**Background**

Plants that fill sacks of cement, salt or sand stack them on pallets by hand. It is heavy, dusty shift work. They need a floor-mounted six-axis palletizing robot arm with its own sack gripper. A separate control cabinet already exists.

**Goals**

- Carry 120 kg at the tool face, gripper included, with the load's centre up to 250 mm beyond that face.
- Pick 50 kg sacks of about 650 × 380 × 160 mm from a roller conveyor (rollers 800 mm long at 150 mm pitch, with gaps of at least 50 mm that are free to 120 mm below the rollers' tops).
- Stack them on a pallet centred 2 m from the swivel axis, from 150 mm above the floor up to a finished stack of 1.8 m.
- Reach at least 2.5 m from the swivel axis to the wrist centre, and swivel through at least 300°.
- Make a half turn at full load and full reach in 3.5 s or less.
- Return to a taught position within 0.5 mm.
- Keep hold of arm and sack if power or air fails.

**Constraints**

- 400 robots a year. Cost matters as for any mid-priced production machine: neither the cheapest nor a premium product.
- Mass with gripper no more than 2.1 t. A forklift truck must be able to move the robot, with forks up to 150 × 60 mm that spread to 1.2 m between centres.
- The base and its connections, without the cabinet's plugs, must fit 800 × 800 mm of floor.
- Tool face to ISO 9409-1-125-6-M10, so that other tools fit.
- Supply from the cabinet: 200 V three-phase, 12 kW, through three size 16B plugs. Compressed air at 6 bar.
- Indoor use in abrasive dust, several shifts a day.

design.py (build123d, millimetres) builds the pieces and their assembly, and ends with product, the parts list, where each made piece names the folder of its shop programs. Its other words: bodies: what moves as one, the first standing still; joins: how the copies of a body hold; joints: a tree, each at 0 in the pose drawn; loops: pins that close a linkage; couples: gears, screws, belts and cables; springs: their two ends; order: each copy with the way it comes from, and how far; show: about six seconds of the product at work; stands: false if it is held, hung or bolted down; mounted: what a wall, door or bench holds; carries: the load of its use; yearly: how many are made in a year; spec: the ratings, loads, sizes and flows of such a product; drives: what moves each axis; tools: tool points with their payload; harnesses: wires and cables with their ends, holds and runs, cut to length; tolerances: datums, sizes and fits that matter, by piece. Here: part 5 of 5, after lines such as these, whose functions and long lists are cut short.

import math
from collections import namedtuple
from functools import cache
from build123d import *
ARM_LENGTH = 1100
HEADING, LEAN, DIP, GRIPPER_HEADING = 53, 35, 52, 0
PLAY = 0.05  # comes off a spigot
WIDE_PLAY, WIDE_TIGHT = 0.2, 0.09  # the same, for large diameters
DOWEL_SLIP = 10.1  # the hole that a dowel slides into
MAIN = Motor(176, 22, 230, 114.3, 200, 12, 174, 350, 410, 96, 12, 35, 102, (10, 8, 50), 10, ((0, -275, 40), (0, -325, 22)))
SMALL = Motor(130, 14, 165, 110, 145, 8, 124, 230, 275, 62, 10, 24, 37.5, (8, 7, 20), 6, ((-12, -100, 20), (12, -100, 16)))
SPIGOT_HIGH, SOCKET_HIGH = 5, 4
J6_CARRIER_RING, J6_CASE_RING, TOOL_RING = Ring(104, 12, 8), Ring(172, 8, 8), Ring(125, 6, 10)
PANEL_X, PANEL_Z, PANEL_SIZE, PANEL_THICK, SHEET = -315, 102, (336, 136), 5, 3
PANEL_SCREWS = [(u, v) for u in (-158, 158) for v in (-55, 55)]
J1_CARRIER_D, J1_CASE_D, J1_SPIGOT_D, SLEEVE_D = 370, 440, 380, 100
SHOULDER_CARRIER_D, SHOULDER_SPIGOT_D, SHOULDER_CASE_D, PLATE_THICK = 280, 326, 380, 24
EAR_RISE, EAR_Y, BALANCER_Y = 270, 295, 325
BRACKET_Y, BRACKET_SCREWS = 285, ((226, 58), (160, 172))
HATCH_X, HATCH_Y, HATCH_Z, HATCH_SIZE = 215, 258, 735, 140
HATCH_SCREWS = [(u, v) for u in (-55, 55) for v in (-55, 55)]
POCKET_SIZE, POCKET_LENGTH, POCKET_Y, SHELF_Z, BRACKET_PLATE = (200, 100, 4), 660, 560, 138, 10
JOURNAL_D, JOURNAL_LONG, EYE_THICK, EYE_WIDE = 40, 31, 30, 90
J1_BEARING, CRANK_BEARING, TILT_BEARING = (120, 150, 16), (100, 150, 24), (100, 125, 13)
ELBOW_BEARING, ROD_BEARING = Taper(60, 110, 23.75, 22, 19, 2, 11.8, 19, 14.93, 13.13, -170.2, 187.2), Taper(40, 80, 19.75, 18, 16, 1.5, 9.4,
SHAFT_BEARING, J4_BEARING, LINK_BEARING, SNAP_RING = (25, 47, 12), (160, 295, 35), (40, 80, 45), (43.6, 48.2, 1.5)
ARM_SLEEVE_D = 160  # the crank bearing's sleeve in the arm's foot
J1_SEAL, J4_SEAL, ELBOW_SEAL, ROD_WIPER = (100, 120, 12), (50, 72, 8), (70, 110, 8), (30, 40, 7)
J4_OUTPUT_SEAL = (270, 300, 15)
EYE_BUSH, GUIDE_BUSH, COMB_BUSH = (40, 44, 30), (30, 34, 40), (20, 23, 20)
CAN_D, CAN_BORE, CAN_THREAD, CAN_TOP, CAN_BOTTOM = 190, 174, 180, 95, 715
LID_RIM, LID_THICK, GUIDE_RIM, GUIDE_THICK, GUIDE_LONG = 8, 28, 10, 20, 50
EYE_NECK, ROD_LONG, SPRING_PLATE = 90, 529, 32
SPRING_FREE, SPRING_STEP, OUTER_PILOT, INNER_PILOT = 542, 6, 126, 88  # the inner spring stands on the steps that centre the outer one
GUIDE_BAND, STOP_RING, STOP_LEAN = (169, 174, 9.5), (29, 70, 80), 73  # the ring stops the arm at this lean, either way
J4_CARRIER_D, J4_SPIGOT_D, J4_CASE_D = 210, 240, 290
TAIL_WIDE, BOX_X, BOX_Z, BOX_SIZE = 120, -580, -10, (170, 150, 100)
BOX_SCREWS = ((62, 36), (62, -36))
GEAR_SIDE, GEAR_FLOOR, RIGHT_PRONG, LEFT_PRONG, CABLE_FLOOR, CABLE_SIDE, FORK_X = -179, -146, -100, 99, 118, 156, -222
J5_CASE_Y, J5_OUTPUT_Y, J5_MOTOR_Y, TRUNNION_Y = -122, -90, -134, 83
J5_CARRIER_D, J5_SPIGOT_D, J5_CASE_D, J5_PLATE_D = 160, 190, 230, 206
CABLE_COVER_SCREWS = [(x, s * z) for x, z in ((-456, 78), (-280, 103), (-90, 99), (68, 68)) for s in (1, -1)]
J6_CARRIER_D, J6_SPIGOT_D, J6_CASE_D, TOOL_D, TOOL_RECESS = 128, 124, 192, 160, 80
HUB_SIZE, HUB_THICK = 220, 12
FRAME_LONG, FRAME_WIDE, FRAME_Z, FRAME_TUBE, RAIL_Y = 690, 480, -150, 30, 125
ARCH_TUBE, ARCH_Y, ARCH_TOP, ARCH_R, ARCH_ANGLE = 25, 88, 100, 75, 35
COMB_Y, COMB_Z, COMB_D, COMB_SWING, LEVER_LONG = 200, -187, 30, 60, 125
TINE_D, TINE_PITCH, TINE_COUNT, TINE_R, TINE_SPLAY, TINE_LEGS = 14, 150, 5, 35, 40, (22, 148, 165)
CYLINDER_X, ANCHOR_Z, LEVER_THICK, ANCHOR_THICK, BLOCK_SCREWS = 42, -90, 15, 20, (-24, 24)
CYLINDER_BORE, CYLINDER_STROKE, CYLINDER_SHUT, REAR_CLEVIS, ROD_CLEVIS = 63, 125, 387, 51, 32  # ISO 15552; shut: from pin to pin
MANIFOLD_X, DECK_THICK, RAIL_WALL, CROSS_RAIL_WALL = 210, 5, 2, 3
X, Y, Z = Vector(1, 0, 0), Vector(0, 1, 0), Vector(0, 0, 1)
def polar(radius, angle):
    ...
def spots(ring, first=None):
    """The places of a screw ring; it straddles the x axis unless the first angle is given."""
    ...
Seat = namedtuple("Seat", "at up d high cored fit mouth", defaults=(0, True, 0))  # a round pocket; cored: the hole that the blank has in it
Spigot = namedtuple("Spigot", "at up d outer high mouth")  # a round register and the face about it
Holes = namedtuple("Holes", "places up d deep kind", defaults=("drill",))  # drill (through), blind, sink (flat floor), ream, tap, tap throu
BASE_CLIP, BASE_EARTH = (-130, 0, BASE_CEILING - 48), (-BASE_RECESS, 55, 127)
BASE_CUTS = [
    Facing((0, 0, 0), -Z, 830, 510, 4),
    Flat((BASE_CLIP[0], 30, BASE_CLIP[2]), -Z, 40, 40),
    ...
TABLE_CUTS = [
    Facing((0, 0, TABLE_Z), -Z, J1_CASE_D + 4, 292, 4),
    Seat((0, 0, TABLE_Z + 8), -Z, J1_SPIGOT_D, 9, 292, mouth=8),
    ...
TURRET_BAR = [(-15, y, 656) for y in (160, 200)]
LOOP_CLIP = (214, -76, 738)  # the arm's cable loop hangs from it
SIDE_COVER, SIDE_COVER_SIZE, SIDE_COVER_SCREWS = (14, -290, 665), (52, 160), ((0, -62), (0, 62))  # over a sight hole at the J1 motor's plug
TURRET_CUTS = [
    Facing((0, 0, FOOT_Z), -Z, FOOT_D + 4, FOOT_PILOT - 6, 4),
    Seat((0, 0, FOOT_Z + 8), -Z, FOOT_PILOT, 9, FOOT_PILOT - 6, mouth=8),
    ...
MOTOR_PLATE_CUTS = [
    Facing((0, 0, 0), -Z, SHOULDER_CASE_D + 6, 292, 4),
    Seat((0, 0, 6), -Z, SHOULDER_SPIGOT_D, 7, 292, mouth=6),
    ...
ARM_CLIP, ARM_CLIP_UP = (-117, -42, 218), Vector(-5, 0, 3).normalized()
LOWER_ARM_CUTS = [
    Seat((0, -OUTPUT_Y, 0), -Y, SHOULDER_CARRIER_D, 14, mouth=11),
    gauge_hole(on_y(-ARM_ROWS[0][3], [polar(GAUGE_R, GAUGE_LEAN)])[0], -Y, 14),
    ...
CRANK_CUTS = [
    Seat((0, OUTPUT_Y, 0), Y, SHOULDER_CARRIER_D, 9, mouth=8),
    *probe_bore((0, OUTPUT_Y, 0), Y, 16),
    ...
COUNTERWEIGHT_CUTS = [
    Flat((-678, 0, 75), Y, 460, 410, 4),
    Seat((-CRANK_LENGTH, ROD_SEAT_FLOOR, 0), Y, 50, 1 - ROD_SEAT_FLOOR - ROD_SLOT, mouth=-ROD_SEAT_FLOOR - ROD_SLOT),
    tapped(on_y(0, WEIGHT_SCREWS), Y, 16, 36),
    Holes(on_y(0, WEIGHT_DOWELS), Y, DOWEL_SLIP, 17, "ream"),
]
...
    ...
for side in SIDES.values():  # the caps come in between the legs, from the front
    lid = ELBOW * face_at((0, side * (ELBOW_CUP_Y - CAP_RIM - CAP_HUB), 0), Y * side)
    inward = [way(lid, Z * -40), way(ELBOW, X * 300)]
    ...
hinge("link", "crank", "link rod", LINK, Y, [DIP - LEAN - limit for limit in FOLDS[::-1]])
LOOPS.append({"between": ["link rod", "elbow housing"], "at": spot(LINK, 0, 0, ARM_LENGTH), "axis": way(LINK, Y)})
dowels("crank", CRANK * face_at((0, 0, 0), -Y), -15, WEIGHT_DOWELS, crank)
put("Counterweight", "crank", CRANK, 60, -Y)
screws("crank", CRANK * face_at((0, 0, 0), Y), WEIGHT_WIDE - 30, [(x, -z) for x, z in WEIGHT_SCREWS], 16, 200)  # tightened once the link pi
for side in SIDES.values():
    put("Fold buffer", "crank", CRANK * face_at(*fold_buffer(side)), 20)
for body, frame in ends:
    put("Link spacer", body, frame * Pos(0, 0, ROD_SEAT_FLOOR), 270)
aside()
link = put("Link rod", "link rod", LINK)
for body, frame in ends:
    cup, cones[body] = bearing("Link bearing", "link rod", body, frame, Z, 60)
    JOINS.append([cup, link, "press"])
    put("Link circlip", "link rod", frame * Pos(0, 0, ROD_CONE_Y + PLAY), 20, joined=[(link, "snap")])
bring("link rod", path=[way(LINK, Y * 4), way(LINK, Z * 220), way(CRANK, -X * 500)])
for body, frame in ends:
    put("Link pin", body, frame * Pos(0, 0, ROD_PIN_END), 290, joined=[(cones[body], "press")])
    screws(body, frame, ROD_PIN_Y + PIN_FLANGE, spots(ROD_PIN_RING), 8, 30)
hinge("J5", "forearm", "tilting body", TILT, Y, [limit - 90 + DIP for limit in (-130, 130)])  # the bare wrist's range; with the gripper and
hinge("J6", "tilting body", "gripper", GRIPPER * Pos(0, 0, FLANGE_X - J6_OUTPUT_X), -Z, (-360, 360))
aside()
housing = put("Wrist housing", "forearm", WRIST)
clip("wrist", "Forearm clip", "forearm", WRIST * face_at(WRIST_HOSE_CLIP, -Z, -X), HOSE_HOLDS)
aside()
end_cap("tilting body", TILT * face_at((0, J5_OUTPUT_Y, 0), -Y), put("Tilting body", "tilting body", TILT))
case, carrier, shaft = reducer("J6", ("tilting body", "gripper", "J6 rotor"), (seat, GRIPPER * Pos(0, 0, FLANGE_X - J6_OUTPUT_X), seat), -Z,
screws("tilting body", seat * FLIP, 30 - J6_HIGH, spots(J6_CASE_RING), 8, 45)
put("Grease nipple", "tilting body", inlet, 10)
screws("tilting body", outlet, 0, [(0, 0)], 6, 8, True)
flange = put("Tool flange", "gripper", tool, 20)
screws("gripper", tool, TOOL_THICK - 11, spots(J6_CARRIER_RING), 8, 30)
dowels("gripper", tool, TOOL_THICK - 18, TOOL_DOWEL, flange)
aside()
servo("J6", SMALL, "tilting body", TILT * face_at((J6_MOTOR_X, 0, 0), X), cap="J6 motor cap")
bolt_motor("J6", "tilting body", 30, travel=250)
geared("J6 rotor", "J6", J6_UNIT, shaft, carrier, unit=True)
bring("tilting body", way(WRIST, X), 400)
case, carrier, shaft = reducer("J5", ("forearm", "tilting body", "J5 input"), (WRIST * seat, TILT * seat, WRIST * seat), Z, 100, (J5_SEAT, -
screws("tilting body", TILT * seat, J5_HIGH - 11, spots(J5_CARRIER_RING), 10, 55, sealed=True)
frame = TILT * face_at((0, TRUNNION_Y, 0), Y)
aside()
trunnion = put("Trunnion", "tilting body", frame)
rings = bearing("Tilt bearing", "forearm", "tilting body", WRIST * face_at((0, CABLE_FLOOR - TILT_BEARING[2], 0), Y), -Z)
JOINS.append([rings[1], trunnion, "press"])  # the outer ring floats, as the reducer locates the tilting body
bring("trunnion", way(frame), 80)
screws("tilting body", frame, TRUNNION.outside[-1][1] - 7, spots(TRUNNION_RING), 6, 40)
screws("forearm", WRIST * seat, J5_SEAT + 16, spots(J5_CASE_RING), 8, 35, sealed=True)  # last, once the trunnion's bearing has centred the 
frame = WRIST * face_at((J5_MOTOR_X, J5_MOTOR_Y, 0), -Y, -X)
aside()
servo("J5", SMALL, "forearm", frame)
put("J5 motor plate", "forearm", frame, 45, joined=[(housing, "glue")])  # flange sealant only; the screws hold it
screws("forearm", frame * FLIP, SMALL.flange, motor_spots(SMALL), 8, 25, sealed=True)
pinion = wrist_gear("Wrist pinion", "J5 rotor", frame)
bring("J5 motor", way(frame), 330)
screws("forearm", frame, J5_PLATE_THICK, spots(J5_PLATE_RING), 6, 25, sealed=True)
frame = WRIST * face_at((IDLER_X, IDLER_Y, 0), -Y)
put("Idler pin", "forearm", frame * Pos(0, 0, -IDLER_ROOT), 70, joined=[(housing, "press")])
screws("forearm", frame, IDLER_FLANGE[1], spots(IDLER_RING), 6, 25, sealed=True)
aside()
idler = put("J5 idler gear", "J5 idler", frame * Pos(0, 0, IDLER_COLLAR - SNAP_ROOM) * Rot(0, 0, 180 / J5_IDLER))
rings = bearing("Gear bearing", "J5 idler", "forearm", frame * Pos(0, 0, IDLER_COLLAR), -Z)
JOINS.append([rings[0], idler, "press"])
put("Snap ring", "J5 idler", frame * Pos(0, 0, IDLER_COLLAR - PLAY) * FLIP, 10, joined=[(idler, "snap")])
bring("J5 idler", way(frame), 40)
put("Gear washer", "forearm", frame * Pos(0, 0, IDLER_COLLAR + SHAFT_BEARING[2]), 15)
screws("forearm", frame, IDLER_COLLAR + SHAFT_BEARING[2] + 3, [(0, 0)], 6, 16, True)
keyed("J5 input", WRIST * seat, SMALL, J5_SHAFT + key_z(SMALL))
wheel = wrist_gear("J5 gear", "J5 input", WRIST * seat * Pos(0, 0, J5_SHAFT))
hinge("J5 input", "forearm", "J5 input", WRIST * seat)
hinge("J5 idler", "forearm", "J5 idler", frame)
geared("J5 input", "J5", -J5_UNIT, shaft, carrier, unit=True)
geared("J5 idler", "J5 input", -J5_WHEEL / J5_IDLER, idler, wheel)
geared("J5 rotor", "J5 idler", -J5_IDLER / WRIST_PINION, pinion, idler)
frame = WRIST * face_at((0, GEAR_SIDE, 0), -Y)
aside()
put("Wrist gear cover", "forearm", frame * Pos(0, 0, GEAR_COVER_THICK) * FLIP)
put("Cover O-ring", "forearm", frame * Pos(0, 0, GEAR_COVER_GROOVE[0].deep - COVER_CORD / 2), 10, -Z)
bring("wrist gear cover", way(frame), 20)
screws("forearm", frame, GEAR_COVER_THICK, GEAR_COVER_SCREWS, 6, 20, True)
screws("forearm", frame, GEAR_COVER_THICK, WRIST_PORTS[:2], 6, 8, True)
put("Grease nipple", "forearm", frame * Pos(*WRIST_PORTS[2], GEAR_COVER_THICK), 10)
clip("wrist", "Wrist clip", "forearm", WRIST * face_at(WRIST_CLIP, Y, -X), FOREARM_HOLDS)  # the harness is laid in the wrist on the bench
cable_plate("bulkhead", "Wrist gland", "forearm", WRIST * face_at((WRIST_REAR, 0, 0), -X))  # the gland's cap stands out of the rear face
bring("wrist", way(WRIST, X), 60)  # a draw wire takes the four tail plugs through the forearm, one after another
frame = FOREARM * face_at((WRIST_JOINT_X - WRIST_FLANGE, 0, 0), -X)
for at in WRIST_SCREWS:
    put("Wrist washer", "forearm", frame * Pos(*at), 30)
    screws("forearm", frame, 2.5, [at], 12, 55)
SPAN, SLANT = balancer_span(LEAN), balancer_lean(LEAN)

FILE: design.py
for label, side in SIDES.items():
    can, piston = f"{label} can", f"{label} balancer rod"
    top = ARM * Pos(0, side * BALANCER_Y, ARM_LENGTH) * Rot(0, SLANT - LEAN, 0)
    bottom, flat = top * Pos(0, 0, -SPAN), face_at((0, EYE_THICK / 2, 0), -Y)
    hinge(can, "lower arm", can, top, Y, [balancer_lean(limit) - limit - SLANT + LEAN for limit in LEANS])
    JOINTS.append({"name": piston, "type": "slide", "on": can, "moves": piston, "at": spot(top, 0, 0, -SPRING_SEAT), "axis": way(top, -Z),
                   "range": [round(balancer_span(lean) - SPAN, 2) for lean in (0, LEANS[1])]})
    LOOPS.append({"between": [piston, "turret"], "at": spot(bottom), "axis": way(top, Y)})
    aside()
    tube = put("Balancer can", can, top * Pos(0, 0, GUIDE_RIM - CAN_BOTTOM))
    guide = put("Balancer guide", can, top * Pos(0, 0, -CAN_BOTTOM), 50, -Z, [(tube, "weld")])
    put("Guide bush", can, top * Pos(0, 0, GUIDE_LONG - GUIDE_BUSH[2] - 1 - CAN_BOTTOM), 60, -Z, [(guide, "press")])
    put("Rod wiper", can, top * Pos(0, 0, ROD_WIPER[2] - CAN_BOTTOM) * FLIP, 20, Z, [(guide, "press")])
    put("Spring guide", can, top * Pos(0, 0, SPRING_STEP - SPRING_SEAT), 610, joined=[(guide, "press")])
    for name, rise in (("Outer spring", 0), ("Inner spring", SPRING_STEP)):
        seat = top * Pos(0, 0, rise - SPRING_SEAT)
        SPRINGS.append({"copy": put(name, can, seat, 610), "from": [can, spot(seat)], "to": [piston, spot(seat, 0, 0, SPRING_FITTED - 2 * rise)]})
    aside()
    pull_rod = put("Balancer rod", piston, bottom * Pos(0, 0, EYE_NECK - PULL_ROD.outside[0][1]))
    seat = bottom * Pos(0, 0, EYE_NECK + ROD_LONG)
    put("Stop ring", piston, seat * Pos(0, 0, -STOP_RING[2]), 150, joined=[(pull_rod, "press")])
    disc = put("Balancer plate", piston, seat, 70)
    put("Guide band", piston, seat * Pos(0, 0, PISTON.bands[0][1] + 0.1), 20, joined=[(disc, "snap")])
    put("Rod nut", piston, seat * Pos(0, 0, SPRING_PLATE), 30)
    bring(piston, way(top), 760)
    eye = put("Lower eye", piston, bottom * flat, 40, -Y, [(pull_rod, "glue")])  # thread lock
    put("Eye bush", piston, bottom * flat * Rot(0, 0, 180), 40, joined=[(eye, "press")])
    put("Grease nipple", piston, bottom * flat * face_at(LOWER_NIPPLE.places[0], -Y), 10)
    aside()
    seat = top * Pos(0, 0, -CAN_TOP - LID_THICK)
    lid = put("Balancer lid", can, seat, joined=[(tube, "glue")])  # thread lock
    eye = put("Upper eye", can, top * flat, 20, Y, [(lid, "weld")])
    put("Eye bush", can, top * flat, 40, joined=[(eye, "press")])
    put("Grease nipple", can, top * flat * face_at(UPPER_NIPPLE.places[0], Y), 10)
    bring(f"{label} balancer lid", way(top), 40)
    bring(f"{label} balancer", way(top, Y * side), 60)
    for body, frame in (("lower arm", top), ("turret", bottom)):
        frame = frame * face_at((0, side * JOURNAL_LONG / 2, 0), Y * side)
        put("Eye washer", body, frame, 10)
        screws(body, frame, 5, [(0, 0)], 12, 25)
    screws(can, seat, LID_THICK, JACK_HOLES, 12, 25)  # in place of the jack screws

# ---- Valve box on the tail
BOX = ELBOW * face_at((BOX_X, -TAIL_WIDE, BOX_Z), -Y)
VALVE = BOX * Pos(*VALVE_AT, BOX_WALL + 4) * Rot(0, 0, -90)
aside()
put("Valve box", "elbow housing", BOX)
gland("box", "Box gland", 32, "elbow housing", BOX * face_at(BOX_GLAND, X), BOX_WALL, way(BOX, Z * 100))
OUTLETS = [BOX * face_at(at, X) for at in BOX_OUTLETS]
for name, frame in zip(("Air outlet", "Air outlet", "Exhaust vent"), (*OUTLETS, BOX * face_at(BOX_VENT, X))):
    put(name, "elbow housing", frame, 20)
    lock_nut(12, "elbow housing", frame, BOX_WALL, way(BOX, Z * 100))
put("Gripper valve", "elbow housing", VALVE, 100)
screws("elbow housing", VALVE, 23, VALVE_SCREWS, 4, 30)
bring("valve box", way(BOX), 100)
screws("elbow housing", BOX, BOX_WALL + 4, BOX_SCREWS, 6, 16)

# ---- Forklift pockets
for label, turn in (("left", 0), ("right", 180)):
    frame = PIVOT * Rot(0, 0, turn) * Pos(0, BRACKET_Y + BRACKET_PLATE, 0)
    aside()
    shelf = put("Pocket shelf", "turret", frame * Pos(0, 0, SHELF_Z))
    put("Forklift pocket", "turret", frame * Pos(0, POCKET_Y - BRACKET_Y - BRACKET_PLATE, POCKET_Z), joined=[(shelf, "weld")])
    for end, place in ((1, face_at((0, 0, 0), -Y)), (-1, face_at((0, -BRACKET_PLATE, 0), Y, -X))):
        foot = put("Pocket foot", "turret", frame * place, 20, Z * end, [(shelf, "weld")])
        put("Pocket gusset", "turret", frame * face_at((end * GUSSET_X - BRACKET_PLATE / 2, 0, SHELF_Z), X), 20, -Y, [(shelf, "weld"), (foot, "weld")])
    bring(f"{label} pocket", way(frame, Y), 420)
    screws("turret", frame * face_at((0, 0, 0), Y, -X), 0, [(end * u, v) for end in (1, -1) for u, v in BRACKET_SCREWS], 16, 35)

# ---- Gripper
aside()
rails = [put("Gripper cross rail", "gripper", GRIPPER * Pos(FRAME_END, 0, FRAME_Z) * Rot(0, 0, 90))]
sides = [put("Gripper rail", "gripper", GRIPPER * Pos(0, y, FRAME_Z), joined=[(rails[0], "weld")]) for y in (-RAIL_Y, RAIL_Y)]
rails.append(put("Gripper cross rail", "gripper", GRIPPER * Pos(-FRAME_END, 0, FRAME_Z) * Rot(0, 0, 90), joined=[(rail, "weld") for rail in sides]))
put("Gripper deck", "gripper", GRIPPER * Pos(MANIFOLD_X, 0, FRAME_TOP), joined=[(rail, "weld") for rail in sides])
for rail, turn in zip(sides, (0, 180)):
    put("Cylinder anchor", "gripper", GRIPPER * Rot(0, 0, turn) * face_at((CYLINDER_X - ANCHOR_THICK / 2, ANCHOR_Y, ANCHOR_Z), X), 20, -X, [(rail, "weld")])
arches = [put("Gripper arch", "gripper", GRIPPER * face_at((-FRAME_LONG / 2, y, FRAME_TOP + ARCH_TUBE / 2), -Y), 100, Y, [(rail, "weld") for rail in rails]) for y in (-ARCH_Y, ARCH_Y)]
hub = put("Gripper hub", "gripper", GRIPPER * Pos(0, 0, -HUB_THICK), joined=[(arch, "weld") for arch in arches])
put("Centring ring", "gripper", GRIPPER * Pos(0, 0, CENTRING_RING.outside[0][1]) * FLIP, 30, -Z, [(hub, "press")])
MANIFOLD = GRIPPER * Pos(MANIFOLD_X, 0, FRAME_TOP + DECK_THICK)
put("Holding valve", "gripper", MANIFOLD, 20)
screws("gripper", MANIFOLD, 26, MANIFOLD_SCREWS, 4, 30)
bring("gripper frame", way(GRIPPER, -Z), 40)
screws("gripper", GRIPPER * FLIP, HUB_THICK, spots(TOOL_RING), 10, 25)


def cylinder_reach(opening):
    """Length and slope of a cylinder when its comb is open by so many degrees."""
    y, z = polar(LEVER_LONG, 90 - COMB_SWING / 2 + opening)
    y, z = y + COMB_Y - ANCHOR_Y, z + COMB_Z - ANCHOR_Z
    return math.hypot(y, z), math.degrees(math.atan2(z, y))


CYLINDERS = []
STROKE = round(cylinder_reach(0)[0] - cylinder_reach(COMB_SWING)[0], 2)
for label, turn in (("far", 0), ("near", 180)):
    comb, barrel, piston = f"{label} comb", f"{label} cylinder", f"{label} piston"
    frame = GRIPPER * Rot(0, 0, turn) * Pos(0, COMB_Y, COMB_Z)
    reach, slope = cylinder_reach(0)
    anchor = GRIPPER * Rot(0, 0, turn) * Pos(CYLINDER_X, ANCHOR_Y, ANCHOR_Z) * Rot(slope - 90, 0, 0)
    parts = copy("Air cylinder body", barrel, anchor), copy("Air cylinder rod", piston, anchor * Pos(0, 0, reach))
    step(parts, way(anchor), 520)
    aside()
    shaft = put("Comb shaft", comb, frame * face_at((-COMB_LONG / 2, 0, 0), X) * Rot(0, 0, TINE_SPLAY - 90))
    put("Comb lever", comb, frame * face_at((CYLINDER_X - LEVER_THICK / 2, 0, 0), X) * Rot(0, 0, -COMB_SWING / 2), 320, joined=[(shaft, "weld")])
    tines = [put("Tine", comb, frame * face_at((x, *polar(-TINE_ROOT, TINE_SPLAY - 90)), X), 30, Vector(polar(1, TINE_SPLAY - 90)), [(shaft, "weld")]) for x in TINE_PLACES]
    put("Comb tie bar", comb, frame * Pos(0, TINE_Y + (TINE_D + TIE_BAR) / 2, -92), 20, Y, [(tine, "weld") for tine in tines])
    guard = put("Comb side plate", comb, frame * face_at((0, TINE_Y - TINE_D / 2, -40 - SIDE_PLATE[0] / 2), -Y), 20, Z, [(tine, "weld") for tine in tines])
    put("Load plate", comb, frame * face_at((TINE_PITCH / 2, TINE_Y - TINE_D / 2, -61), Y), 20, joined=[(guard, "glue")])  # between two tines, and seen above the tie bar
    for end in (1, -1):
        place = frame * face_at((end * (FRAME_END - COMB_BUSH[2] / 2), 0, 0), X * end, Y * end)
        aside()
        block = put("Comb block", "gripper", place)
        put("Comb bush", "gripper", place, 30, joined=[(block, "press")])
        bring(f"{comb} block {(3 - end) // 2}", way(place), 30)
    bring(comb, way(frame, Y), 300)
    screws("gripper", frame, BLOCK_TOP + CROSS_RAIL_WALL, [(end * FRAME_END, y) for end in (1, -1) for y in BLOCK_SCREWS], 8, 16, deep=FRAME_TUBE)
    for name, grip, body, z in (("Anchor pin", REAR_CLEVIS, barrel, 0), ("Lever pin", ROD_CLEVIS, piston, reach)):
        place = anchor * face_at((0, 0, z), -X, Z)
        pin = put(name, body, place, grip + 8, -Z)
        put("Pin clip", body, place * Pos(0, 0, grip / 2 + 0.32) * Rot(0, 0, 90), 20, -X, [(pin, "snap")])
    hinge(comb, "gripper", comb, frame, X, (0, COMB_SWING))
    swing = [cylinder_reach(opening)[1] - slope for opening in range(COMB_SWING + 1)]
    hinge(barrel, "gripper", barrel, anchor, X, (min(swing), max(swing)))
    JOINTS.append({"name": piston, "type": "slide", "on": barrel, "moves": piston, "at": spot(anchor, 0, 0, 200), "axis": way(anchor), "range": [-STROKE, 0]})
    LOOPS.append({"between": [piston, comb], "at": spot(anchor, 0, 0, reach), "axis": way(anchor, X)})
    CYLINDERS.append((piston, parts, anchor))

# ---- The clips and covers that close over the harnesses
clip("base", "Main clip", "base", BASE * face_at((BASE_CLIP[0], CLIPS["Main clip"][1], BASE_CLIP[2]), -Z, -X))
BAR = TURRET * face_at((TURRET_BAR[0][0] - BAR_THICK, 0, TURRET_BAR[0][2]), X)
aside()
put("Cable bar", "turret", BAR)
clip("turret", "Main clip", "turret", BAR * Pos(*BAR_CLIP, BAR_THICK) * Rot(0, 0, -90))
bring("cable bar", path=[way(TURRET, move) for move in (X * -18, Y * 50, X * -25, Y * 300)])
screws("turret", BAR * FLIP, 0, CABLE_BAR_HOLES[0][1], 8, 20)
clip("loop", "Arm clip", "turret", TURRET * face_at(LOOP_CLIP, -Y, Z))
clip("arm foot", "Arm clip", "lower arm", ARM * face_at(ARM_CLIP, ARM_CLIP_UP))
clip("tail", "Arm clip", "elbow housing", ELBOW * Pos(*TAIL_CLIP))
clip("post", "Forearm clip", "elbow housing", PLUG_PLATE * Pos(*POST_AT, SHEET + CLIP_POST.outside[0][1]), FOREARM_HOLDS)
for label, side in SIDES.items():
    frame = TURRET * face_at((HATCH_X, side * HATCH_Y, HATCH_Z), Y * side)
    aside()
    put("Turret hatch", "turret", frame)
    gland(label, "Hatch gland", 50, "turret", frame * Pos(0, 0, SHEET), SHEET)
    bring(f"{label} hatch", way(frame), 40)
    screws("turret", frame, SHEET, HATCH_SCREWS, 6, 12)
frame = TURRET * face_at(SIDE_COVER, -Y)
put("Turret side cover", "turret", frame, 20)
screws("turret", frame, SHEET, SIDE_COVER_SCREWS, 6, 12)
PANEL = BASE * face_at((PANEL_X, 0, PANEL_Z), -X, -Y)
aside()
panel = put("Connector panel", "base", PANEL)
put("Earth stud", "base", PANEL * Pos(*PANEL_EARTH) * FLIP, 20, joined=[(panel, "weld")])
for name, at, places in (*((f"{name.capitalize()} socket", at, SOCKET_SCREWS) for name, at in zip(SOCKETS, PANEL_SOCKETS)), ("Battery box", PANEL_BATTERY, BATTERY_SCREWS)):
    put(name, "base", PANEL * Pos(*at, PANEL_THICK))
    screws("base", PANEL * Pos(*at), PANEL_THICK + 5, places, 4, 10)
for name, at, m in (("Air inlet", PANEL_AIR, 16), ("Battery fuse", PANEL_FUSE, 12)):
    put(name, "base", PANEL * Pos(*at, PANEL_THICK))
    put(f"Lock nut M{m}", "base", PANEL * Pos(*at, -LOCK_NUTS[m][1]), 25, -Z)
bring("connector panel", way(PANEL), 60)
screws("base", PANEL, PANEL_THICK, PANEL_SCREWS, 6, 16)
put("Valve box lid", "elbow housing", BOX * Pos(0, 0, BOX_SIZE[2]), 20)
screws("elbow housing", BOX, BOX_SIZE[2] + BOX_WALL, BOX_LID_SCREWS, 4, 12)
frame = WRIST * face_at((0, CABLE_SIDE, 0), Y)
put("Wrist cable cover", "forearm", frame, 20)
screws("forearm", frame, SHEET, CABLE_COVER_SCREWS, 6, 12, True)


# ======== Wiring. The controller stands in a cabinet of its own, and plugs into the three sockets of the base.
# 200 V three-phase, from six servo amplifiers: 30 A (80 A for seconds) for each of J1 to J3, power socket; 10 A (29 A) for each of J4 to J6, auxiliary socket.
# 24 V, 10 A, from the brake output, which the stop button cuts with the amplifiers: the six spring brakes, 5.4 A together; auxiliary socket.
# 5 V, 2 A, from the axis control: the six serial encoders, 0.9 A together; signal socket, one cable each, whose screen has a pin at both ends.
# 6 V from the battery box, through a 0.5 A fuse and with its own return, keeps the encoders' counts while the cabinet is unplugged.
# 24 V, 0.13 A from a robot output works the gripper valve; signal socket.
# Air at 6 bar: from the inlet to the valve on the tail, then in a twin recoil hose along the forearm to the gripper.
# At rest the valve feeds line A and the rear of both cylinders, so the combs stay shut without power; it blows off through the vent of its box.
# If the air fails or the hose bursts, the holding valve on the gripper locks the air in the cylinders; only pressure in line B lets it out.
# Its quick exhausts lie on the hose's side of the checks: the spent air leaves at the gripper, and only what stands in the hose goes back to the tail.

HARNESSES = []


def port(frame, on, by, *at, out=Z, **words):
    return {"on": on, "by": by, "at": spot(frame, *at), "out": way(frame, out), **words}


def fork(frame, along, *at, **words):
    return {"at": spot(frame, *at), "along": way(frame, Vector(along).normalized()), **words}


def covered(cover, *via):
    return {"via": via, "cover": cover}


def hose(size, start, end, colour="red"):
    return {"kind": f"{colour} PU hose {size[0]}x{size[1]}", "d": size[0], "from": start, "to": end}


def wire(mm2, colour):
    return f"{mm2} mm2 flex PTFE {colour}"


ENDS = {name: port(PANEL * Pos(*at), "Connector panel-1", f"heavy-duty {pins + 2}", *SOCKET_TAIL, PANEL_THICK - 10, out=-Z, drawn=f"{name.capitalize()} socket-1", amps=amps, fitted_in_place=True)
        for (name, (pins, amps, _)), at in zip(SOCKETS.items(), PANEL_SOCKETS)}
ENDS |= {
    "battery": port(PANEL * Pos(*PANEL_BATTERY), "Battery box-1", "solder", *SOCKET_TAIL, PANEL_THICK - 8, out=-Z),
    "earth": port(PANEL, "Earth stud-1", "ring M6", *PANEL_EARTH, -2, out=-X, row=way(PANEL, -Z)),
    "base earth": port(EARTH, "Base earth stud-1", "ring M6", 0, 0, 2, out=X, row=way(EARTH)),
    "fuse": port(PANEL, "Battery fuse-1", "solder", *PANEL_FUSE, PANEL_THICK - 24, out=-Z),
    "backup": {"by": "splice", **fork(BASE, X, -240, -70, 70)},
    "return": {"by": "splice", **fork(BASE, (1, 0.3, 0), -215, -67, 69)},
    "inlet": port(PANEL, "Air inlet-1", "fitting", *PANEL_AIR, PANEL_THICK - 18, out=-Z),
    "coil": port(VALVE, "Gripper valve-1", "M8 3", 0, 19, 48, out=Y),
    "valve": port(VALVE, "Gripper valve-1", "fitting", VALVE_PORTS[1], 25, 12, out=Y),
}
WIRES = [["PE", "power.13", "earth.1", wire(10, "green-yellow"), 0], ["PE", "power.14", "base earth.1", wire(10, "green-yellow"), 0],
         ["CELLS", "battery.1", "fuse.1", wire(0.5, "red"), 0.01], ["6V", "fuse.2", "backup.1", wire(0.5, "red"), 0.01], ["6V RETURN", "battery.2", "return.1", wire(0.5, "black"), 0.01],
         ["GRIP", "signal.31", "coil.1", wire(0.25, "orange"), 0.13], ["GRIP 0V", "signal.32", "coil.3", wire(0.25, "blue"), 0.13]]
CABLES = [hose((8, 5), "inlet", "valve", "blue")]
WRIST_PLUGS = "M17 7 push-pull", "M12 8 push-pull"  # they latch when pushed home, and a lanyard on the sleeve frees them, so nothing is turned in the trunnion's bore
FOREARM_ENDS, FOREARM_WIRES, FOREARM_CABLES = {}, [], []
for k, (axis, motor) in enumerate(sorted(MOTORS.items())):
    size, frame, drive, encoder = motor["size"], motor["frame"], f"{axis} drive", f"{axis} encoder"
    plugs, source, section, amps = (("M40 6", "M17 8"), "power", 10, 30) if size is MAIN else (WRIST_PLUGS, "auxiliary", 1.5, 10)
    leads = [*((net, f"{source}.{4 * (k % 3) + pin}", drive, pin, wire(section, colour), load) for pin, net, colour, load in (
                 (1, f"{axis} U", "red", amps), (2, f"{axis} V", "white", amps), (3, f"{axis} W", "black", amps), (4, "PE", "green-yellow", 0))),
             ("BRAKE", f"auxiliary.{13 + 2 * k}", drive, 5, wire(0.5, "brown"), 0.9), ("BRAKE 0V", f"auxiliary.{14 + 2 * k}", drive, 6, wire(0.5, "blue"), 0.9),
             ("6V", "backup.1", encoder, 6, wire(0.25, "red"), 0.01), ("6V RETURN", "return.1", encoder, 7, wire(0.25, "black"), 0.01)]
    cores = list(enumerate((("5V", "red", 0.15), ("0V", "black", 0.15), (f"{axis} SD+", "green", 0.02), (f"{axis} SD-", "yellow", 0.02), ("SCREEN", "screen", 0)), 1))
    screened = {"kind": "4x0.25 screened robot cable", "d": 5.2, "to": encoder}
    WIRES += [[net, start, f"{end}.{pin}", kind, load] for net, start, end, pin, kind, load in leads]
    CABLES.append({**screened, "from": "signal", "cores": [[net, str(5 * k + pin), str(pin), colour, load] for pin, (net, colour, load) in cores]})
    for name, plug, (y, z, _) in zip((drive, encoder), plugs, size.sockets):
        ENDS[name] = port(frame, motor["housing"], plug, size.body / 2 + SOCKET_HIGH, y, z, out=X, **({"exit": way(frame, -Y)} if axis == "J1" else {}))
        if name in JUNCTIONS:  # the arm's harness ends in the plug plate, and the forearm's goes on from there
            place, coding = PLUG_PLATE * Pos(*TAIL_SOCKETS[name], SHEET), f"keyway of {axis}"
            FOREARM_ENDS |= {name: ENDS[name], f"tail {name}": port(place, JUNCTIONS[name], plug, 0, 0, 18, keyed=coding, after="@wrist")}
            ENDS[name] = port(place, "Plug plate-1", plug, 0, 0, -10, out=-Z, drawn=JUNCTIONS[name], keyed=coding, fitted_in_place=True)
    if drive in JUNCTIONS:
        FOREARM_WIRES += [[net, f"tail {end}.{pin}", f"{end}.{pin}", kind, load] for net, _, end, pin, kind, load in leads]
        FOREARM_CABLES.append({**screened, "from": f"tail {encoder}", "cores": [[net, str(pin), str(pin), colour, load] for pin, (net, colour, load) in cores]})

HOLDS |= {
    "shoulder fork": fork(TURRET, X, 110, -50, 775),
    "J1 fork": fork(TURRET, (1, 0.3, 0), 90, -165, 705),
    "J2 fork": fork(TURRET, (0, -1, 1), 220, -510, 795),
    "J3 fork": fork(TURRET, (0, 1, 1), 220, 510, 795),
    "J4 fork": fork(ELBOW, (-1, 0.6, 1.5), -440, 55, 85),
    "tail fork": fork(ELBOW, -X, -300, 5, -12),
}
FOREARM_HOLDS |= {"bulkhead": {**HOLDS.pop("bulkhead"), "after": "@bulkhead plate"}}
RUNS = [  # those behind the panel have slack to draw it off; through J1 and J4 the wires lie untied in a loose braid, so that each twists on its own
    covered("sleeve", "power", 275, spot(BASE, -215, 115, 60), "base"), covered("sleeve", "auxiliary", 245, spot(BASE, -225, 70, 25), "base"),
    ["power", 150, "earth"], ["power", 135, "base earth"],
    covered("sleeve", "signal", 235, spot(BASE, -225, 2, 15), "base"), ["inlet", 228, spot(BASE, -215, -65, 30), "base"], ["battery", 125, "backup", 26, "return", 120, "base"], ["fuse", 115, "backup"],
    covered("braid", "base", 715, spot(BASE, -25, 0, 75), spot(BASE, 0, 0, 160), spot(BASE, 0, 0, 400), "turret"),
    covered("sleeve", "turret", 190, spot(TURRET, 32, -47, 745), "shoulder fork"),
    covered("sleeve", "shoulder fork", 225, spot(TURRET, 170, -100, 750), spot(TURRET, 150, -150, 715), "J1 fork"),
    covered("sleeve", "shoulder fork", 295, spot(TURRET, 195, -130, 760), "right", 250, "J2 fork"),
    covered("sleeve", "shoulder fork", 445, spot(TURRET, 200, -38, 740), spot(TURRET, 225, 40, 725), "left", 250, "J3 fork"),
    covered("sleeve", "shoulder fork", 180, spot(TURRET, 195, -80, 795), "loop",
            1235, spot(TURRET, 230, -90, 620), spot(TURRET, 140, -90, 540), spot(TURRET, 45, -85, 640), spot(PIVOT, -215, -68, 0), spot(PIVOT, -150, -64, 165), "arm foot",
            830, spot(ARM, -40, -62, 318), spot(ARM, 80, -30, 520), "arm top", 430, spot(ELBOW, 0, 0, -15), "tail"),
    covered("sleeve", "tail", 86, "tail fork", 205, spot(ELBOW, -400, 40, 5), "J4 fork"),
    covered("sleeve", "tail", 340, spot(ELBOW, -340, -113, 0), "box"),
    *(["tail fork", long, name] for name, long in zip(TAIL_SOCKETS, (115, 120, 85, 92))),
    *(covered("sleeve", f"{axis} fork", long, f"{axis} {name}") for axis, lengths in (("J1", (115, 135)), ("J2", (90, 155)), ("J3", (90, 155)), ("J4", (115, 145)))
      for name, long in zip(("drive", "encoder"), lengths)),
    ["box", 110, "coil"], ["box", 140, "valve"],
]
FOREARM_RUNS = [
    *(covered("sleeve", f"tail {name}", long, "post") for name, long in zip(TAIL_SOCKETS, (185, 190, 165, 175))),
    covered("braid", "post", 1135, spot(FOREARM, -190, 0, 0), spot(FOREARM, 200, 0, 0), "bulkhead"),
    covered("sleeve", "bulkhead", 205, "J5 drive"), covered("sleeve", "bulkhead", 210, "J5 encoder"),
    covered("sleeve", "bulkhead", 510, spot(WRIST, -430, 40, 66), spot(WRIST, -330, 85, 80), spot(WRIST, -262, 122, 45), "wrist"),
    *(["wrist", long, *(spot(WRIST, *point) for point in ((-60, y, 55), (20, y, 58), (62, y, 10), (35, y + 4, -40))), name]  # a loose spiral round the J5 axis
      for name, long, y in (("J6 drive", 410, 134), ("J6 encoder", 430, 143))),
]
HARNESSES += [{"name": "Arm", "after": "Pin clip-4", "ends": ENDS, "holds": HOLDS, "runs": RUNS, "wires": WIRES, "cables": CABLES},
              {"name": "Forearm", "after": "@wrist gear cover", "ends": FOREARM_ENDS, "holds": FOREARM_HOLDS, "runs": FOREARM_RUNS, "wires": FOREARM_WIRES, "cables": FOREARM_CABLES}]


def single_hose(name, start, end, long, *points, **words):
    HARNESSES.append({"name": name, "ends": {"in": start, "out": end}, "runs": [["in", long, *points, "out"]], "cables": [hose((6, 4), "in", "out")], **words})


def coiled(turns, *through):
    """The length and the points of a recoil hose that winds about a curve."""
    core, count = Spline(*through), 6 * turns
    points = [spot(core.location_at(k / count, frame_method=FrameMethod.CORRECTED), *polar(COIL_R, 60 * k), 0) for k in range(count + 1)]
    return round(math.hypot(core.length, 2 * math.pi * COIL_R * turns) + 5 * COIL_R, -1), *points


COIL_R = 28
for k, (frame, x) in enumerate(zip(OUTLETS, VALVE_PORTS[::2]), 1):
    single_hose(f"Valve hose {k}", port(VALVE, "Gripper valve-1", "fitting", x, 25, 12, out=Y), port(frame, f"Air outlet-{k}", "fitting", 0, 0, -14, out=-Z), 140, after="Pin clip-4")
HARNESSES.append({
    "name": "Gripper air",
    "ends": {**{f"outlet {name}": port(frame, f"Air outlet-{k}", "fitting", 0, 0, 16) for k, (name, frame) in enumerate(zip("AB", OUTLETS), 1)},
             **{f"manifold {name}": port(MANIFOLD, "Holding valve-1", "fitting", 0, y, 36) for name, y in zip("AB", MANIFOLD_IN)}},
    "holds": {**HOSE_HOLDS, "box fork": fork(ELBOW, (2, 0, 1), -380, -198, 50), "fork": fork(MANIFOLD, (-1, 0, 2), -15, 0, 90)},
    "runs": [["outlet A", 105, "box fork"], ["outlet B", 145, "box fork"],
             covered("bonded", "box fork", 490, spot(FOREARM, -150, -190, 0), "barrel",
                     *coiled(11, spot(FOREARM, 100, -205, 60), spot(FOREARM, 450, -150, 40), spot(FOREARM, 880, -165, -80), spot(WRIST, -370, -160, -185)), "wrist",
                     *coiled(7, spot(WRIST, -230, -165, -200), spot(WRIST, -60, -225, -175), spot(WRIST, 110, -225, -60), spot(MANIFOLD, -20, -10, 160)), "fork"),
             ["fork", 62, "manifold A"], ["fork", 62, "manifold B"]],
    "cables": [hose((6, 4), f"outlet {name}", f"manifold {name}") for name in "AB"],
})
(_, far, far_frame), (_, near, near_frame) = CYLINDERS
REAR_PORT, FRONT_PORT = CYLINDER_PORTS
for k, (y, (parts, frame, z, long, *over)) in enumerate(zip(MANIFOLD_OUT, (  # line A feeds the first two outlets, line B the others
    (far, far_frame, REAR_PORT, 235),
    (near, near_frame, REAR_PORT, 515, (120, -5, -130), (40, 15, -140), (-70, 45, -140), (-140, 90, -112), (-145, 175, -92)),
    (near, near_frame, FRONT_PORT, 410, (120, 7, -135), (40, 0, -150), (-70, -8, -148), (-135, -8, -135), (-140, -8, -98)),
    (far, far_frame, FRONT_PORT, 108),
)), 1):
    single_hose(f"Cylinder hose {k}", port(MANIFOLD, "Holding valve-1", "fitting", -30, y, 13, out=-X), port(frame, parts[0], "fitting", PORT_HIGH, 0, z, out=X),
                long, *(spot(GRIPPER, *point) for point in over))


@cache
def shape(name):
    return MAKERS[name]()


def copies(name):
    return [place * shape(name) for place in PLACES[name]]


POSITIONS = {"Turret": 0.12, "Lower arm": 0.15, "Crank": 0.12, "Elbow housing": 0.12, "Forearm": 0.12, "Wrist housing": 0.1}  # what the gantry holds on the long castings
RUN_OUT = 0.03  # the position zone of a seat to the seat that it must run true with
IN_LINE = {  # the datum seat (its floor, the way it looks, its diameter), and the diameter that runs true with it
    "Tilting body": ((0, J5_OUTPUT_Y, 0), -Y, J5_CARRIER_D, TILT_BEARING[0]),
}


def milled_fits(name, cuts, placed=()):
    """Seats and reamed holes are H7, spigots js7 or h7; placed: the diameters that set a centre distance, or lie in line with others."""
    rounds = [(Vector(cut.at) + cut.up * min(cut.high / 3, 6), cut.d, "H7" if isinstance(cut, Seat) else "h7" if cut.d > 150 else "js7") for cut in cuts if isinstance(cut, Spigot) or isinstance(cut, Seat) and cut.fit]
    rounds += [(Vector(place) - cut.up * 6, cut.d, "H7") for cut in cuts if isinstance(cut, Holes) and cut.kind == "ream" for place in cut.places]
    drawing, zones = {"general": "ISO 2768-mK"}, dict.fromkeys(placed, POSITIONS.get(name, 0.08))
    if name in IN_LINE:
        face, up, d, other = IN_LINE[name]
        drawing["datums"] = [tuple(Vector(face) + Z * (d / 2 - 5)), tuple(Vector(face) + Z * d / 2 + up * 2)]
        zones[other] = RUN_OUT
        del zones[d]
    return drawing | {"features": [{"at": tuple(at), "d": d, "size": size, "ra": 1.6, **({"position": zones[d]} if d in zones else {})} for at, d, size in rounds]}


def turned_fits(piece, grade, seats, bores=()):
    """seats: which of the outer steps have the grade; bores: which of the inner ones are H7."""
    steps = [(piece.outside[k], grade) for k in seats] + [(piece.inside[k], "H7") for k in bores]
    return {"general": "ISO 2768-mK", "features": [{"at": (0, 0, end - 2.5), "d": d, "size": size} for (d, end), size in steps]}


def at_work(heading, lean, dip, opened, seconds):
    turn = heading - HEADING
    return {"move": {"J1": turn, "J2": lean - LEAN, "J3": dip - DIP, "J4": 0, "J5": DIP - dip, "J6": turn, **{piston: -STROKE * opened for piston, *_ in CYLINDERS}}, "seconds": seconds}


if __name__ == "__main__":
    assembly = Compound(children=[
        *copies("Base"),  # Base
        *copies("Cable sleeve"),  # Cable sleeve
        *copies("Centre gear"),  # Centre gear
        *copies("Swivel table"),  # Swivel table
        *copies("Turret"),  # Turret
        *copies("Cable bar"),  # Cable bar
        *copies("Ear pin"),  # Ear pin
        *copies("Turret hatch"),  # Turret hatch
        *copies("Turret side cover"),  # Turret side cover
        *copies("J1 pinion"),  # J1 pinion
        *copies("Lower arm"),  # Lower arm
        *copies("Arm cable plate"),  # Arm cable plate
        *copies("Crank"),  # Crank
        *copies("Motor plate"),  # Motor plate
        *copies("Elbow housing"),  # Elbow housing
        *copies("Forearm"),  # Forearm
        *copies("J4 cable tube"),  # J4 cable tube
        *copies("J4 gear"),  # J4 gear
        *copies("J4 gear cover"),  # J4 gear cover
        *copies("J4 snout"),  # J4 snout
        *copies("J4 neck"),  # J4 neck
        *copies("J4 drive shaft"),  # J4 drive shaft
        *copies("Wrist pinion"),  # Wrist pinion
        *copies("J4 coupling"),  # J4 coupling
        *copies("Elbow pin"),  # Elbow pin
        *copies("Counterweight"),  # Counterweight
        *copies("Link spacer"),  # Link spacer
        *copies("Link rod"),  # Link rod
        *copies("Link pin"),  # Link pin
        *copies("Wrist housing"),  # Wrist housing
        *copies("Tilting body"),  # Tilting body
        *copies("Tool flange"),  # Tool flange
        *copies("Trunnion"),  # Trunnion
        *copies("J5 motor plate"),  # J5 motor plate
        *copies("Idler pin"),  # Idler pin
        *copies("J5 idler gear"),  # J5 idler gear
        *copies("J5 gear"),  # J5 gear
        *copies("Wrist gear cover"),  # Wrist gear cover
        *copies("Balancer can"),  # Balancer can
        *copies("Balancer guide"),  # Balancer guide
        *copies("Outer spring"),  # Outer spring
        *copies("Inner spring"),  # Inner spring
        *copies("Balancer rod"),  # Balancer rod
        *copies("Balancer plate"),  # Balancer plate
        *copies("Lower eye"),  # Lower eye
        *copies("Balancer lid"),  # Balancer lid
        *copies("Upper eye"),  # Upper eye
        *copies("Pocket shelf"),  # Pocket shelf
        *copies("Forklift pocket"),  # Forklift pocket
        *copies("Pocket foot"),  # Pocket foot
        *copies("Pocket gusset"),  # Pocket gusset
        *copies("Gripper cross rail"),  # Gripper cross rail
        *copies("Gripper rail"),  # Gripper rail
        *copies("Gripper deck"),  # Gripper deck
        *copies("Cylinder anchor"),  # Cylinder anchor
        *copies("Gripper arch"),  # Gripper arch
        *copies("Gripper hub"),  # Gripper hub
        *copies("Centring ring"),  # Centring ring
        *copies("Comb shaft"),  # Comb shaft
        *copies("Comb lever"),  # Comb lever
        *copies("Tine"),  # Tine
        *copies("Comb tie bar"),  # Comb tie bar
        *copies("Comb side plate"),  # Comb side plate
        *copies("Comb block"),  # Comb block
        *copies("Connector panel"),  # Connector panel
        *copies("Wrist cable cover"),  # Wrist cable cover
        *copies("Elbow shim"),  # Elbow shim
        *copies("Stop bar"),  # Stop bar
        *copies("J1 cable liner"),  # J1 cable liner
        *copies("J4 cable liner"),  # J4 cable liner
        *copies("J4 seal sleeve"),  # J4 seal sleeve
        *copies("Crank bearing sleeve"),  # Crank bearing sleeve
        *copies("Plug plate"),  # Plug plate
        *copies("Clip post"),  # Clip post
        *copies("Elbow cap"),  # Elbow cap
        *copies("Spring guide"),  # Spring guide
        *copies("Main clip"),  # Main clip
        *copies("Base earth stud"),  # Base earth stud
        *copies("J1 reducer case"),  # J1 reducer case
        *copies("J1 reducer carrier"),  # J1 reducer carrier
        *copies("J1 reducer input"),  # J1 reducer input
        *copies("O-ring 330"),  # O-ring 330
        *copies("Centre gear bearing outer ring"),  # Centre gear bearing outer ring
        *copies("Centre gear bearing inner ring"),  # Centre gear bearing inner ring
        *copies("O-ring 385"),  # O-ring 385
        *copies("J1 lip seal"),  # J1 lip seal
        *copies("Dowel"),  # Dowel
        *copies("Grease nipple"),  # Grease nipple
        *copies("Arm clip"),  # Arm clip
        *copies("Buffer"),  # Buffer
        *copies("Lock nut M32"),  # Lock nut M32
        *copies("Main motor housing"),  # Main motor housing
        *copies("Main motor stator"),  # Main motor stator
        *copies("Main motor bearing"),  # Main motor bearing
        *copies("Main motor brake"),  # Main motor brake
        *copies("Main motor encoder"),  # Main motor encoder
        *copies("Main motor cap"),  # Main motor cap
        *copies("Main motor rotor"),  # Main motor rotor
        *copies("O-ring 120"),  # O-ring 120
        *copies("Key 10"),  # Key 10
        *copies("Pinion washer"),  # Pinion washer
        *copies("Arm gland"),  # Arm gland
        *copies("Lock nut M40"),  # Lock nut M40
        *copies("Crank bearing outer ring"),  # Crank bearing outer ring
        *copies("Crank bearing inner ring"),  # Crank bearing inner ring
        *copies("Shoulder reducer case"),  # Shoulder reducer case
        *copies("Shoulder reducer carrier"),  # Shoulder reducer carrier
        *copies("Shoulder reducer input"),  # Shoulder reducer input
        *copies("O-ring 260"),  # O-ring 260
        *copies("Wrist clip"),  # Wrist clip
        *copies("J4 reducer case"),  # J4 reducer case
        *copies("J4 reducer carrier"),  # J4 reducer carrier
        *copies("J4 reducer input"),  # J4 reducer input
        *copies("O-ring 244"),  # O-ring 244
        *copies("J4 lip seal"),  # J4 lip seal
        *copies("Gear bearing outer ring"),  # Gear bearing outer ring
        *copies("Gear bearing inner ring"),  # Gear bearing inner ring
        *copies("Key 8"),  # Key 8
        *copies("Snap ring"),  # Snap ring
        *copies("Gear washer"),  # Gear washer
        *copies("Wrist motor housing"),  # Wrist motor housing
        *copies("Wrist motor stator"),  # Wrist motor stator
        *copies("Wrist motor bearing"),  # Wrist motor bearing
        *copies("Wrist motor brake"),  # Wrist motor brake
        *copies("Wrist motor encoder"),  # Wrist motor encoder
        *copies("Wrist motor cap"),  # Wrist motor cap
        *copies("Wrist motor rotor"),  # Wrist motor rotor
        *copies("O-ring 116"),  # O-ring 116
        *copies("Elbow bearing outer ring"),  # Elbow bearing outer ring
        *copies("Elbow bearing inner ring"),  # Elbow bearing inner ring
        *copies("Link bearing outer ring"),  # Link bearing outer ring
        *copies("Link bearing inner ring"),  # Link bearing inner ring
        *copies("Wrist gland"),  # Wrist gland
        *copies("J6 reducer case"),  # J6 reducer case
        *copies("J6 reducer carrier"),  # J6 reducer carrier
        *copies("J6 reducer input"),  # J6 reducer input
        *copies("O-ring 128"),  # O-ring 128
        *copies("J6 motor cap"),  # J6 motor cap
        *copies("J5 reducer case"),  # J5 reducer case
        *copies("J5 reducer carrier"),  # J5 reducer carrier
        *copies("J5 reducer input"),  # J5 reducer input
        *copies("O-ring 193"),  # O-ring 193
        *copies("O-ring 142"),  # O-ring 142
        *copies("Tilt bearing outer ring"),  # Tilt bearing outer ring
        *copies("Tilt bearing inner ring"),  # Tilt bearing inner ring
        *copies("Cover O-ring"),  # Cover O-ring
        *copies("Guide bush"),  # Guide bush
        *copies("Rod nut"),  # Rod nut
        *copies("Eye bush"),  # Eye bush
        *copies("Eye washer"),  # Eye washer
        *copies("Valve box"),  # Valve box
        *copies("Box gland"),  # Box gland
        *copies("Air outlet"),  # Air outlet
        *copies("Lock nut M12"),  # Lock nut M12
        *copies("Exhaust vent"),  # Exhaust vent
        *copies("Gripper valve"),  # Gripper valve
        *copies("Air cylinder body"),  # Air cylinder body
        *copies("Air cylinder rod"),  # Air cylinder rod
        *copies("Comb bush"),  # Comb bush
        *copies("Load plate"),  # Load plate
        *copies("Anchor pin"),  # Anchor pin
        *copies("Pin clip"),  # Pin clip
        *copies("Lever pin"),  # Lever pin
        *copies("Earth stud"),  # Earth stud
        *copies("Battery box"),  # Battery box
        *copies("Air inlet"),  # Air inlet
        *copies("Lock nut M16"),  # Lock nut M16
        *copies("Battery fuse"),  # Battery fuse
        *copies("Valve box lid"),  # Valve box lid
        *copies("Drive socket"),  # Drive socket
        *copies("Encoder socket"),  # Encoder socket
        *copies("O-ring 200"),  # O-ring 200
        *copies("J4 bearing outer ring"),  # J4 bearing outer ring
        *copies("J4 bearing inner ring"),  # J4 bearing inner ring
        *copies("Elbow lip seal"),  # Elbow lip seal
        *copies("Fold buffer"),  # Fold buffer
        *copies("Wrist washer"),  # Wrist washer
        *copies("Rod wiper"),  # Rod wiper
        *copies("Stop ring"),  # Stop ring
        *copies("Guide band"),  # Guide band
        *copies("Holding valve"),  # Holding valve
        *copies("Hatch gland"),  # Hatch gland
        *copies("Lock nut M50"),  # Lock nut M50
        *copies("Power socket"),  # Power socket
        *copies("Auxiliary socket"),  # Auxiliary socket
        *copies("Signal socket"),  # Signal socket
        *copies("Forearm clip"),  # Forearm clip
        *copies("J4 output seal"),  # J4 output seal
        *copies("Link circlip"),  # Link circlip
        *copies("Elbow circlip"),  # Elbow circlip
        *copies("J1 liner circlip"),  # J1 liner circlip
        *copies("J4 liner circlip"),  # J4 liner circlip
        *copies("End cap"),  # End cap
        *copies("Elbow buffer"),  # Elbow buffer
        *copies("Screw M8x12, thread lock"),  # Screw M8x12, thread lock
        *copies("Drain plug M16, thread sealant"),  # Drain plug M16, thread sealant
        *copies("Drain plug M20, thread sealant"),  # Drain plug M20, thread sealant
        *copies("Screw M6x12, thread lock"),  # Screw M6x12, thread lock
        *copies("Screw M10x25, thread lock"),  # Screw M10x25, thread lock
        *copies("Screw M16x120, thread lock"),  # Screw M16x120, thread lock
        *copies("Screw M8x40"),  # Screw M8x40
        *copies("Screw M12x45"),  # Screw M12x45
        *copies("Screw M8x20, thread lock"),  # Screw M8x20, thread lock
        *copies("Screw M16x55"),  # Screw M16x55
        *copies("Screw M12x40"),  # Screw M12x40
        *copies("Screw M16x100"),  # Screw M16x100
        *copies("Screw M12x75"),  # Screw M12x75
        *copies("Screw M10x40"),  # Screw M10x40
        *copies("Screw M6x30"),  # Screw M6x30
        *copies("Button screw M6x16, thread lock"),  # Button screw M6x16, thread lock
        *copies("Screw M8x30"),  # Screw M8x30
        *copies("Screw M16x200"),  # Screw M16x200
        *copies("Screw M8x45"),  # Screw M8x45
        *copies("Screw M8x35, thread lock"),  # Screw M8x35, thread lock
        *copies("Screw M10x55, thread lock"),  # Screw M10x55, thread lock
        *copies("Screw M6x40"),  # Screw M6x40
        *copies("Screw M8x25, thread lock"),  # Screw M8x25, thread lock
        *copies("Screw M6x25, thread lock"),  # Screw M6x25, thread lock
        *copies("Button screw M6x20"),  # Button screw M6x20
        *copies("Button screw M6x8, thread lock"),  # Button screw M6x8, thread lock
        *copies("Screw M12x25, thread lock"),  # Screw M12x25, thread lock
        *copies("Screw M4x30"),  # Screw M4x30
        *copies("Screw M6x16, thread lock"),  # Screw M6x16, thread lock
        *copies("Screw M16x35, thread lock"),  # Screw M16x35, thread lock
        *copies("Screw M8x16, thread lock"),  # Screw M8x16, thread lock
        *copies("Screw M4x10, nylon patch"),  # Screw M4x10, nylon patch
        *copies("Screw M4x12"),  # Screw M4x12
        *copies("Button screw M6x12, thread lock"),  # Button screw M6x12, thread lock
        *copies("Screw M10x70"),  # Screw M10x70
        *copies("Screw M10x120"),  # Screw M10x120
        *copies("Screw M12x55"),  # Screw M12x55
    ])

product = {
    "name": "Six-axis palletizing robot arm, 120 kg, with sack gripper",
    "yearly": 400,
    "pieces": PIECES,
    "bodies": BODIES,
    "joins": JOINS,
    "joints": JOINTS,
    "loops": LOOPS,
    "couples": COUPLES,
    "springs": SPRINGS,
    "drives": [  # rated: the motor's torque through its gearing at 85%, or the reducer's rating where that is less; speed: the most, at which the motor gives half that torque without end
        *({"joint": axis, "by": MOTORS[axis]["by"], "rated": rated, "peak": peak, "speed": speed, "brake": True} for axis, rated, peak, speed in (
            ("J1", 4000, 10000, 100), ("J2", 4100, 11000, 110), ("J3", 4100, 11000, 100), ("J4", 680, 1950, 210), ("J5", 780, 1950, 150), ("J6", 410, 1000, 210))),
        *({"joint": piston, "by": parts, "rated": 1300, "peak": 1870, "speed": 160} for piston, parts, _ in CYLINDERS),
    ],
    "tools": [{"on": "Tool flange-1", "at": spot(GRIPPER), "payload_kg": 120}],
    "harnesses": HARNESSES,
    "carries": [{"on": [f"Tine-{k + 1}" for k in range(2 * TINE_COUNT)], "newtons": 490}],  # one sack of 50 kg, shared by all ten tines
    "tolerances": {name: turned_fits(*fits) for name, *fits in (
        ("Idler pin", IDLER_PIN, "js6", (0, 2)), ("Elbow pin", ELBOW_PIN, "js5", (0, 1, 4)), ("Link pin", LINK_PIN, "js5", (0, 1, 2)), ("Ear pin", EAR_PIN, "js6", (0, 2)),
        ("J4 seal sleeve", SEAL_SLEEVE, "h8", (0,), (0,)), ("Cable sleeve", CABLE_SLEEVE, "js7", (0, 2)), ("J4 cable tube", CABLE_TUBE, "js7", (0, 2)), ("J4 snout", SNOUT, "js7", (0, 2), (1,)),
        ("J4 drive shaft", J4_SHAFT, "js6", (0, 2, 3)), ("J4 coupling", COUPLING, "", (), (0,)), ("Trunnion", TRUNNION, "js6", (0, 1)), ("J5 motor plate", J5_PLATE, "h7", (0,), (0,)),
        ("Tool flange", TOOL_FLANGE, "h8", (0,), (0, 2)), ("Centring ring", CENTRING_RING, "js7", (0, 1)), ("Balancer rod", PULL_ROD, "js7", (1,)), ("Balancer guide", GUIDE, "", (), (0, 1)),
        ("Elbow cap", ELBOW_CAP, "h8", (1,)), ("Crank bearing sleeve", ARM_SLEEVE, "h8", (0,), (0,)), ("Link spacer", LINK_SPACER, "js7", (0,), (0,)),
        *((name, blank, "", (), (0,)) for name, blank in (("Centre gear", CENTRE_GEAR), ("J1 pinion", J1_PINION_BLANK), ("Wrist pinion", WRIST_PINION_BLANK),
                                                          ("J4 gear", J4_WHEEL_BLANK), ("J5 idler gear", J5_IDLER_BLANK), ("J5 gear", J5_WHEEL_BLANK))),
    )} | {name: milled_fits(name, cuts, placed) for name, cuts, *placed in (
        ("Base", BASE_CUTS, J1_CARRIER_D, SLEEVE_D), ("Swivel table", TABLE_CUTS, J1_SPIGOT_D, J1_BEARING[1], MAIN.spigot), ("Turret", TURRET_CUTS, SHOULDER_SPIGOT_D),
        ("Motor plate", MOTOR_PLATE_CUTS, SHOULDER_SPIGOT_D, MAIN.spigot), ("Lower arm", LOWER_ARM_CUTS, SHOULDER_CARRIER_D, ARM_SLEEVE_D, ELBOW_SEAL[0]),
        ("Crank", CRANK_CUTS, SHOULDER_CARRIER_D, CRANK_BEARING[0] - WIDE_PLAY, 50, 10), ("Counterweight", COUNTERWEIGHT_CUTS, 50, DOWEL_SLIP), ("Link rod", LINK_ROD_CUTS),
        ("Elbow housing", ELBOW_HOUSING_CUTS, J4_OUTPUT_SEAL[1], J4_BEARING[1], J4_SPIGOT_D, ELBOW_BEARING.outside, 50, 10), ("J4 gear cover", J4_COVER_CUTS + J4_COVER_HOLES, NECK_PILOT, J4_SEAL[1]),
        ("J4 neck", J4_NECK_CUTS), ("Forearm", FOREARM_CUTS, J4_BEARING[0] - PLAY, J4_SEAL[0], 10),
        ("Wrist housing", WRIST_HOUSING_CUTS, J5_PLATE_D, TILT_BEARING[1], 20, DOWEL_SLIP), ("Tilting body", TILTING_BODY_CUTS, J5_CARRIER_D, TILT_BEARING[0], J6_SPIGOT_D, SMALL.spigot),
        ("Upper eye", UPPER_EYE_CUTS), ("Lower eye", LOWER_EYE_CUTS), ("Gripper hub", HUB_CUTS),
    )},
    "order": ORDER[0],
    "show": [
        at_work(HEADING, 0, 5, 0, 0.9),
        at_work(-120, 0, 5, 0, 1.8),
        at_work(-120, 32, 50, 0, 0.8),
        at_work(-120, 32, 50, 1, 0.9),
        at_work(-120, -15, -5, 1, 0.8),
        {"move": {"J1": -85, "J4": 40, "J6": -85}, "seconds": 0.9},
        at_work(HEADING, 10, 20, 1, 0.9),
        at_work(HEADING, LEAN, DIP, 1, 0.7),
        at_work(HEADING, LEAN, DIP, 0, 0.9),
    ],
    "stands": False,
    "mounted": ["Base-1"],
    "spec": {
        "grams": 1840000,
        "volts": 200,
        "watts": 12000,
        "mates": [["Tool flange-1", "PCD 125"]],
        "loads": [{"on": "Tool flange-1", "newtons": 1180, "way": [0, 0, -1], "at": spot(GRIPPER)}],
    },
}
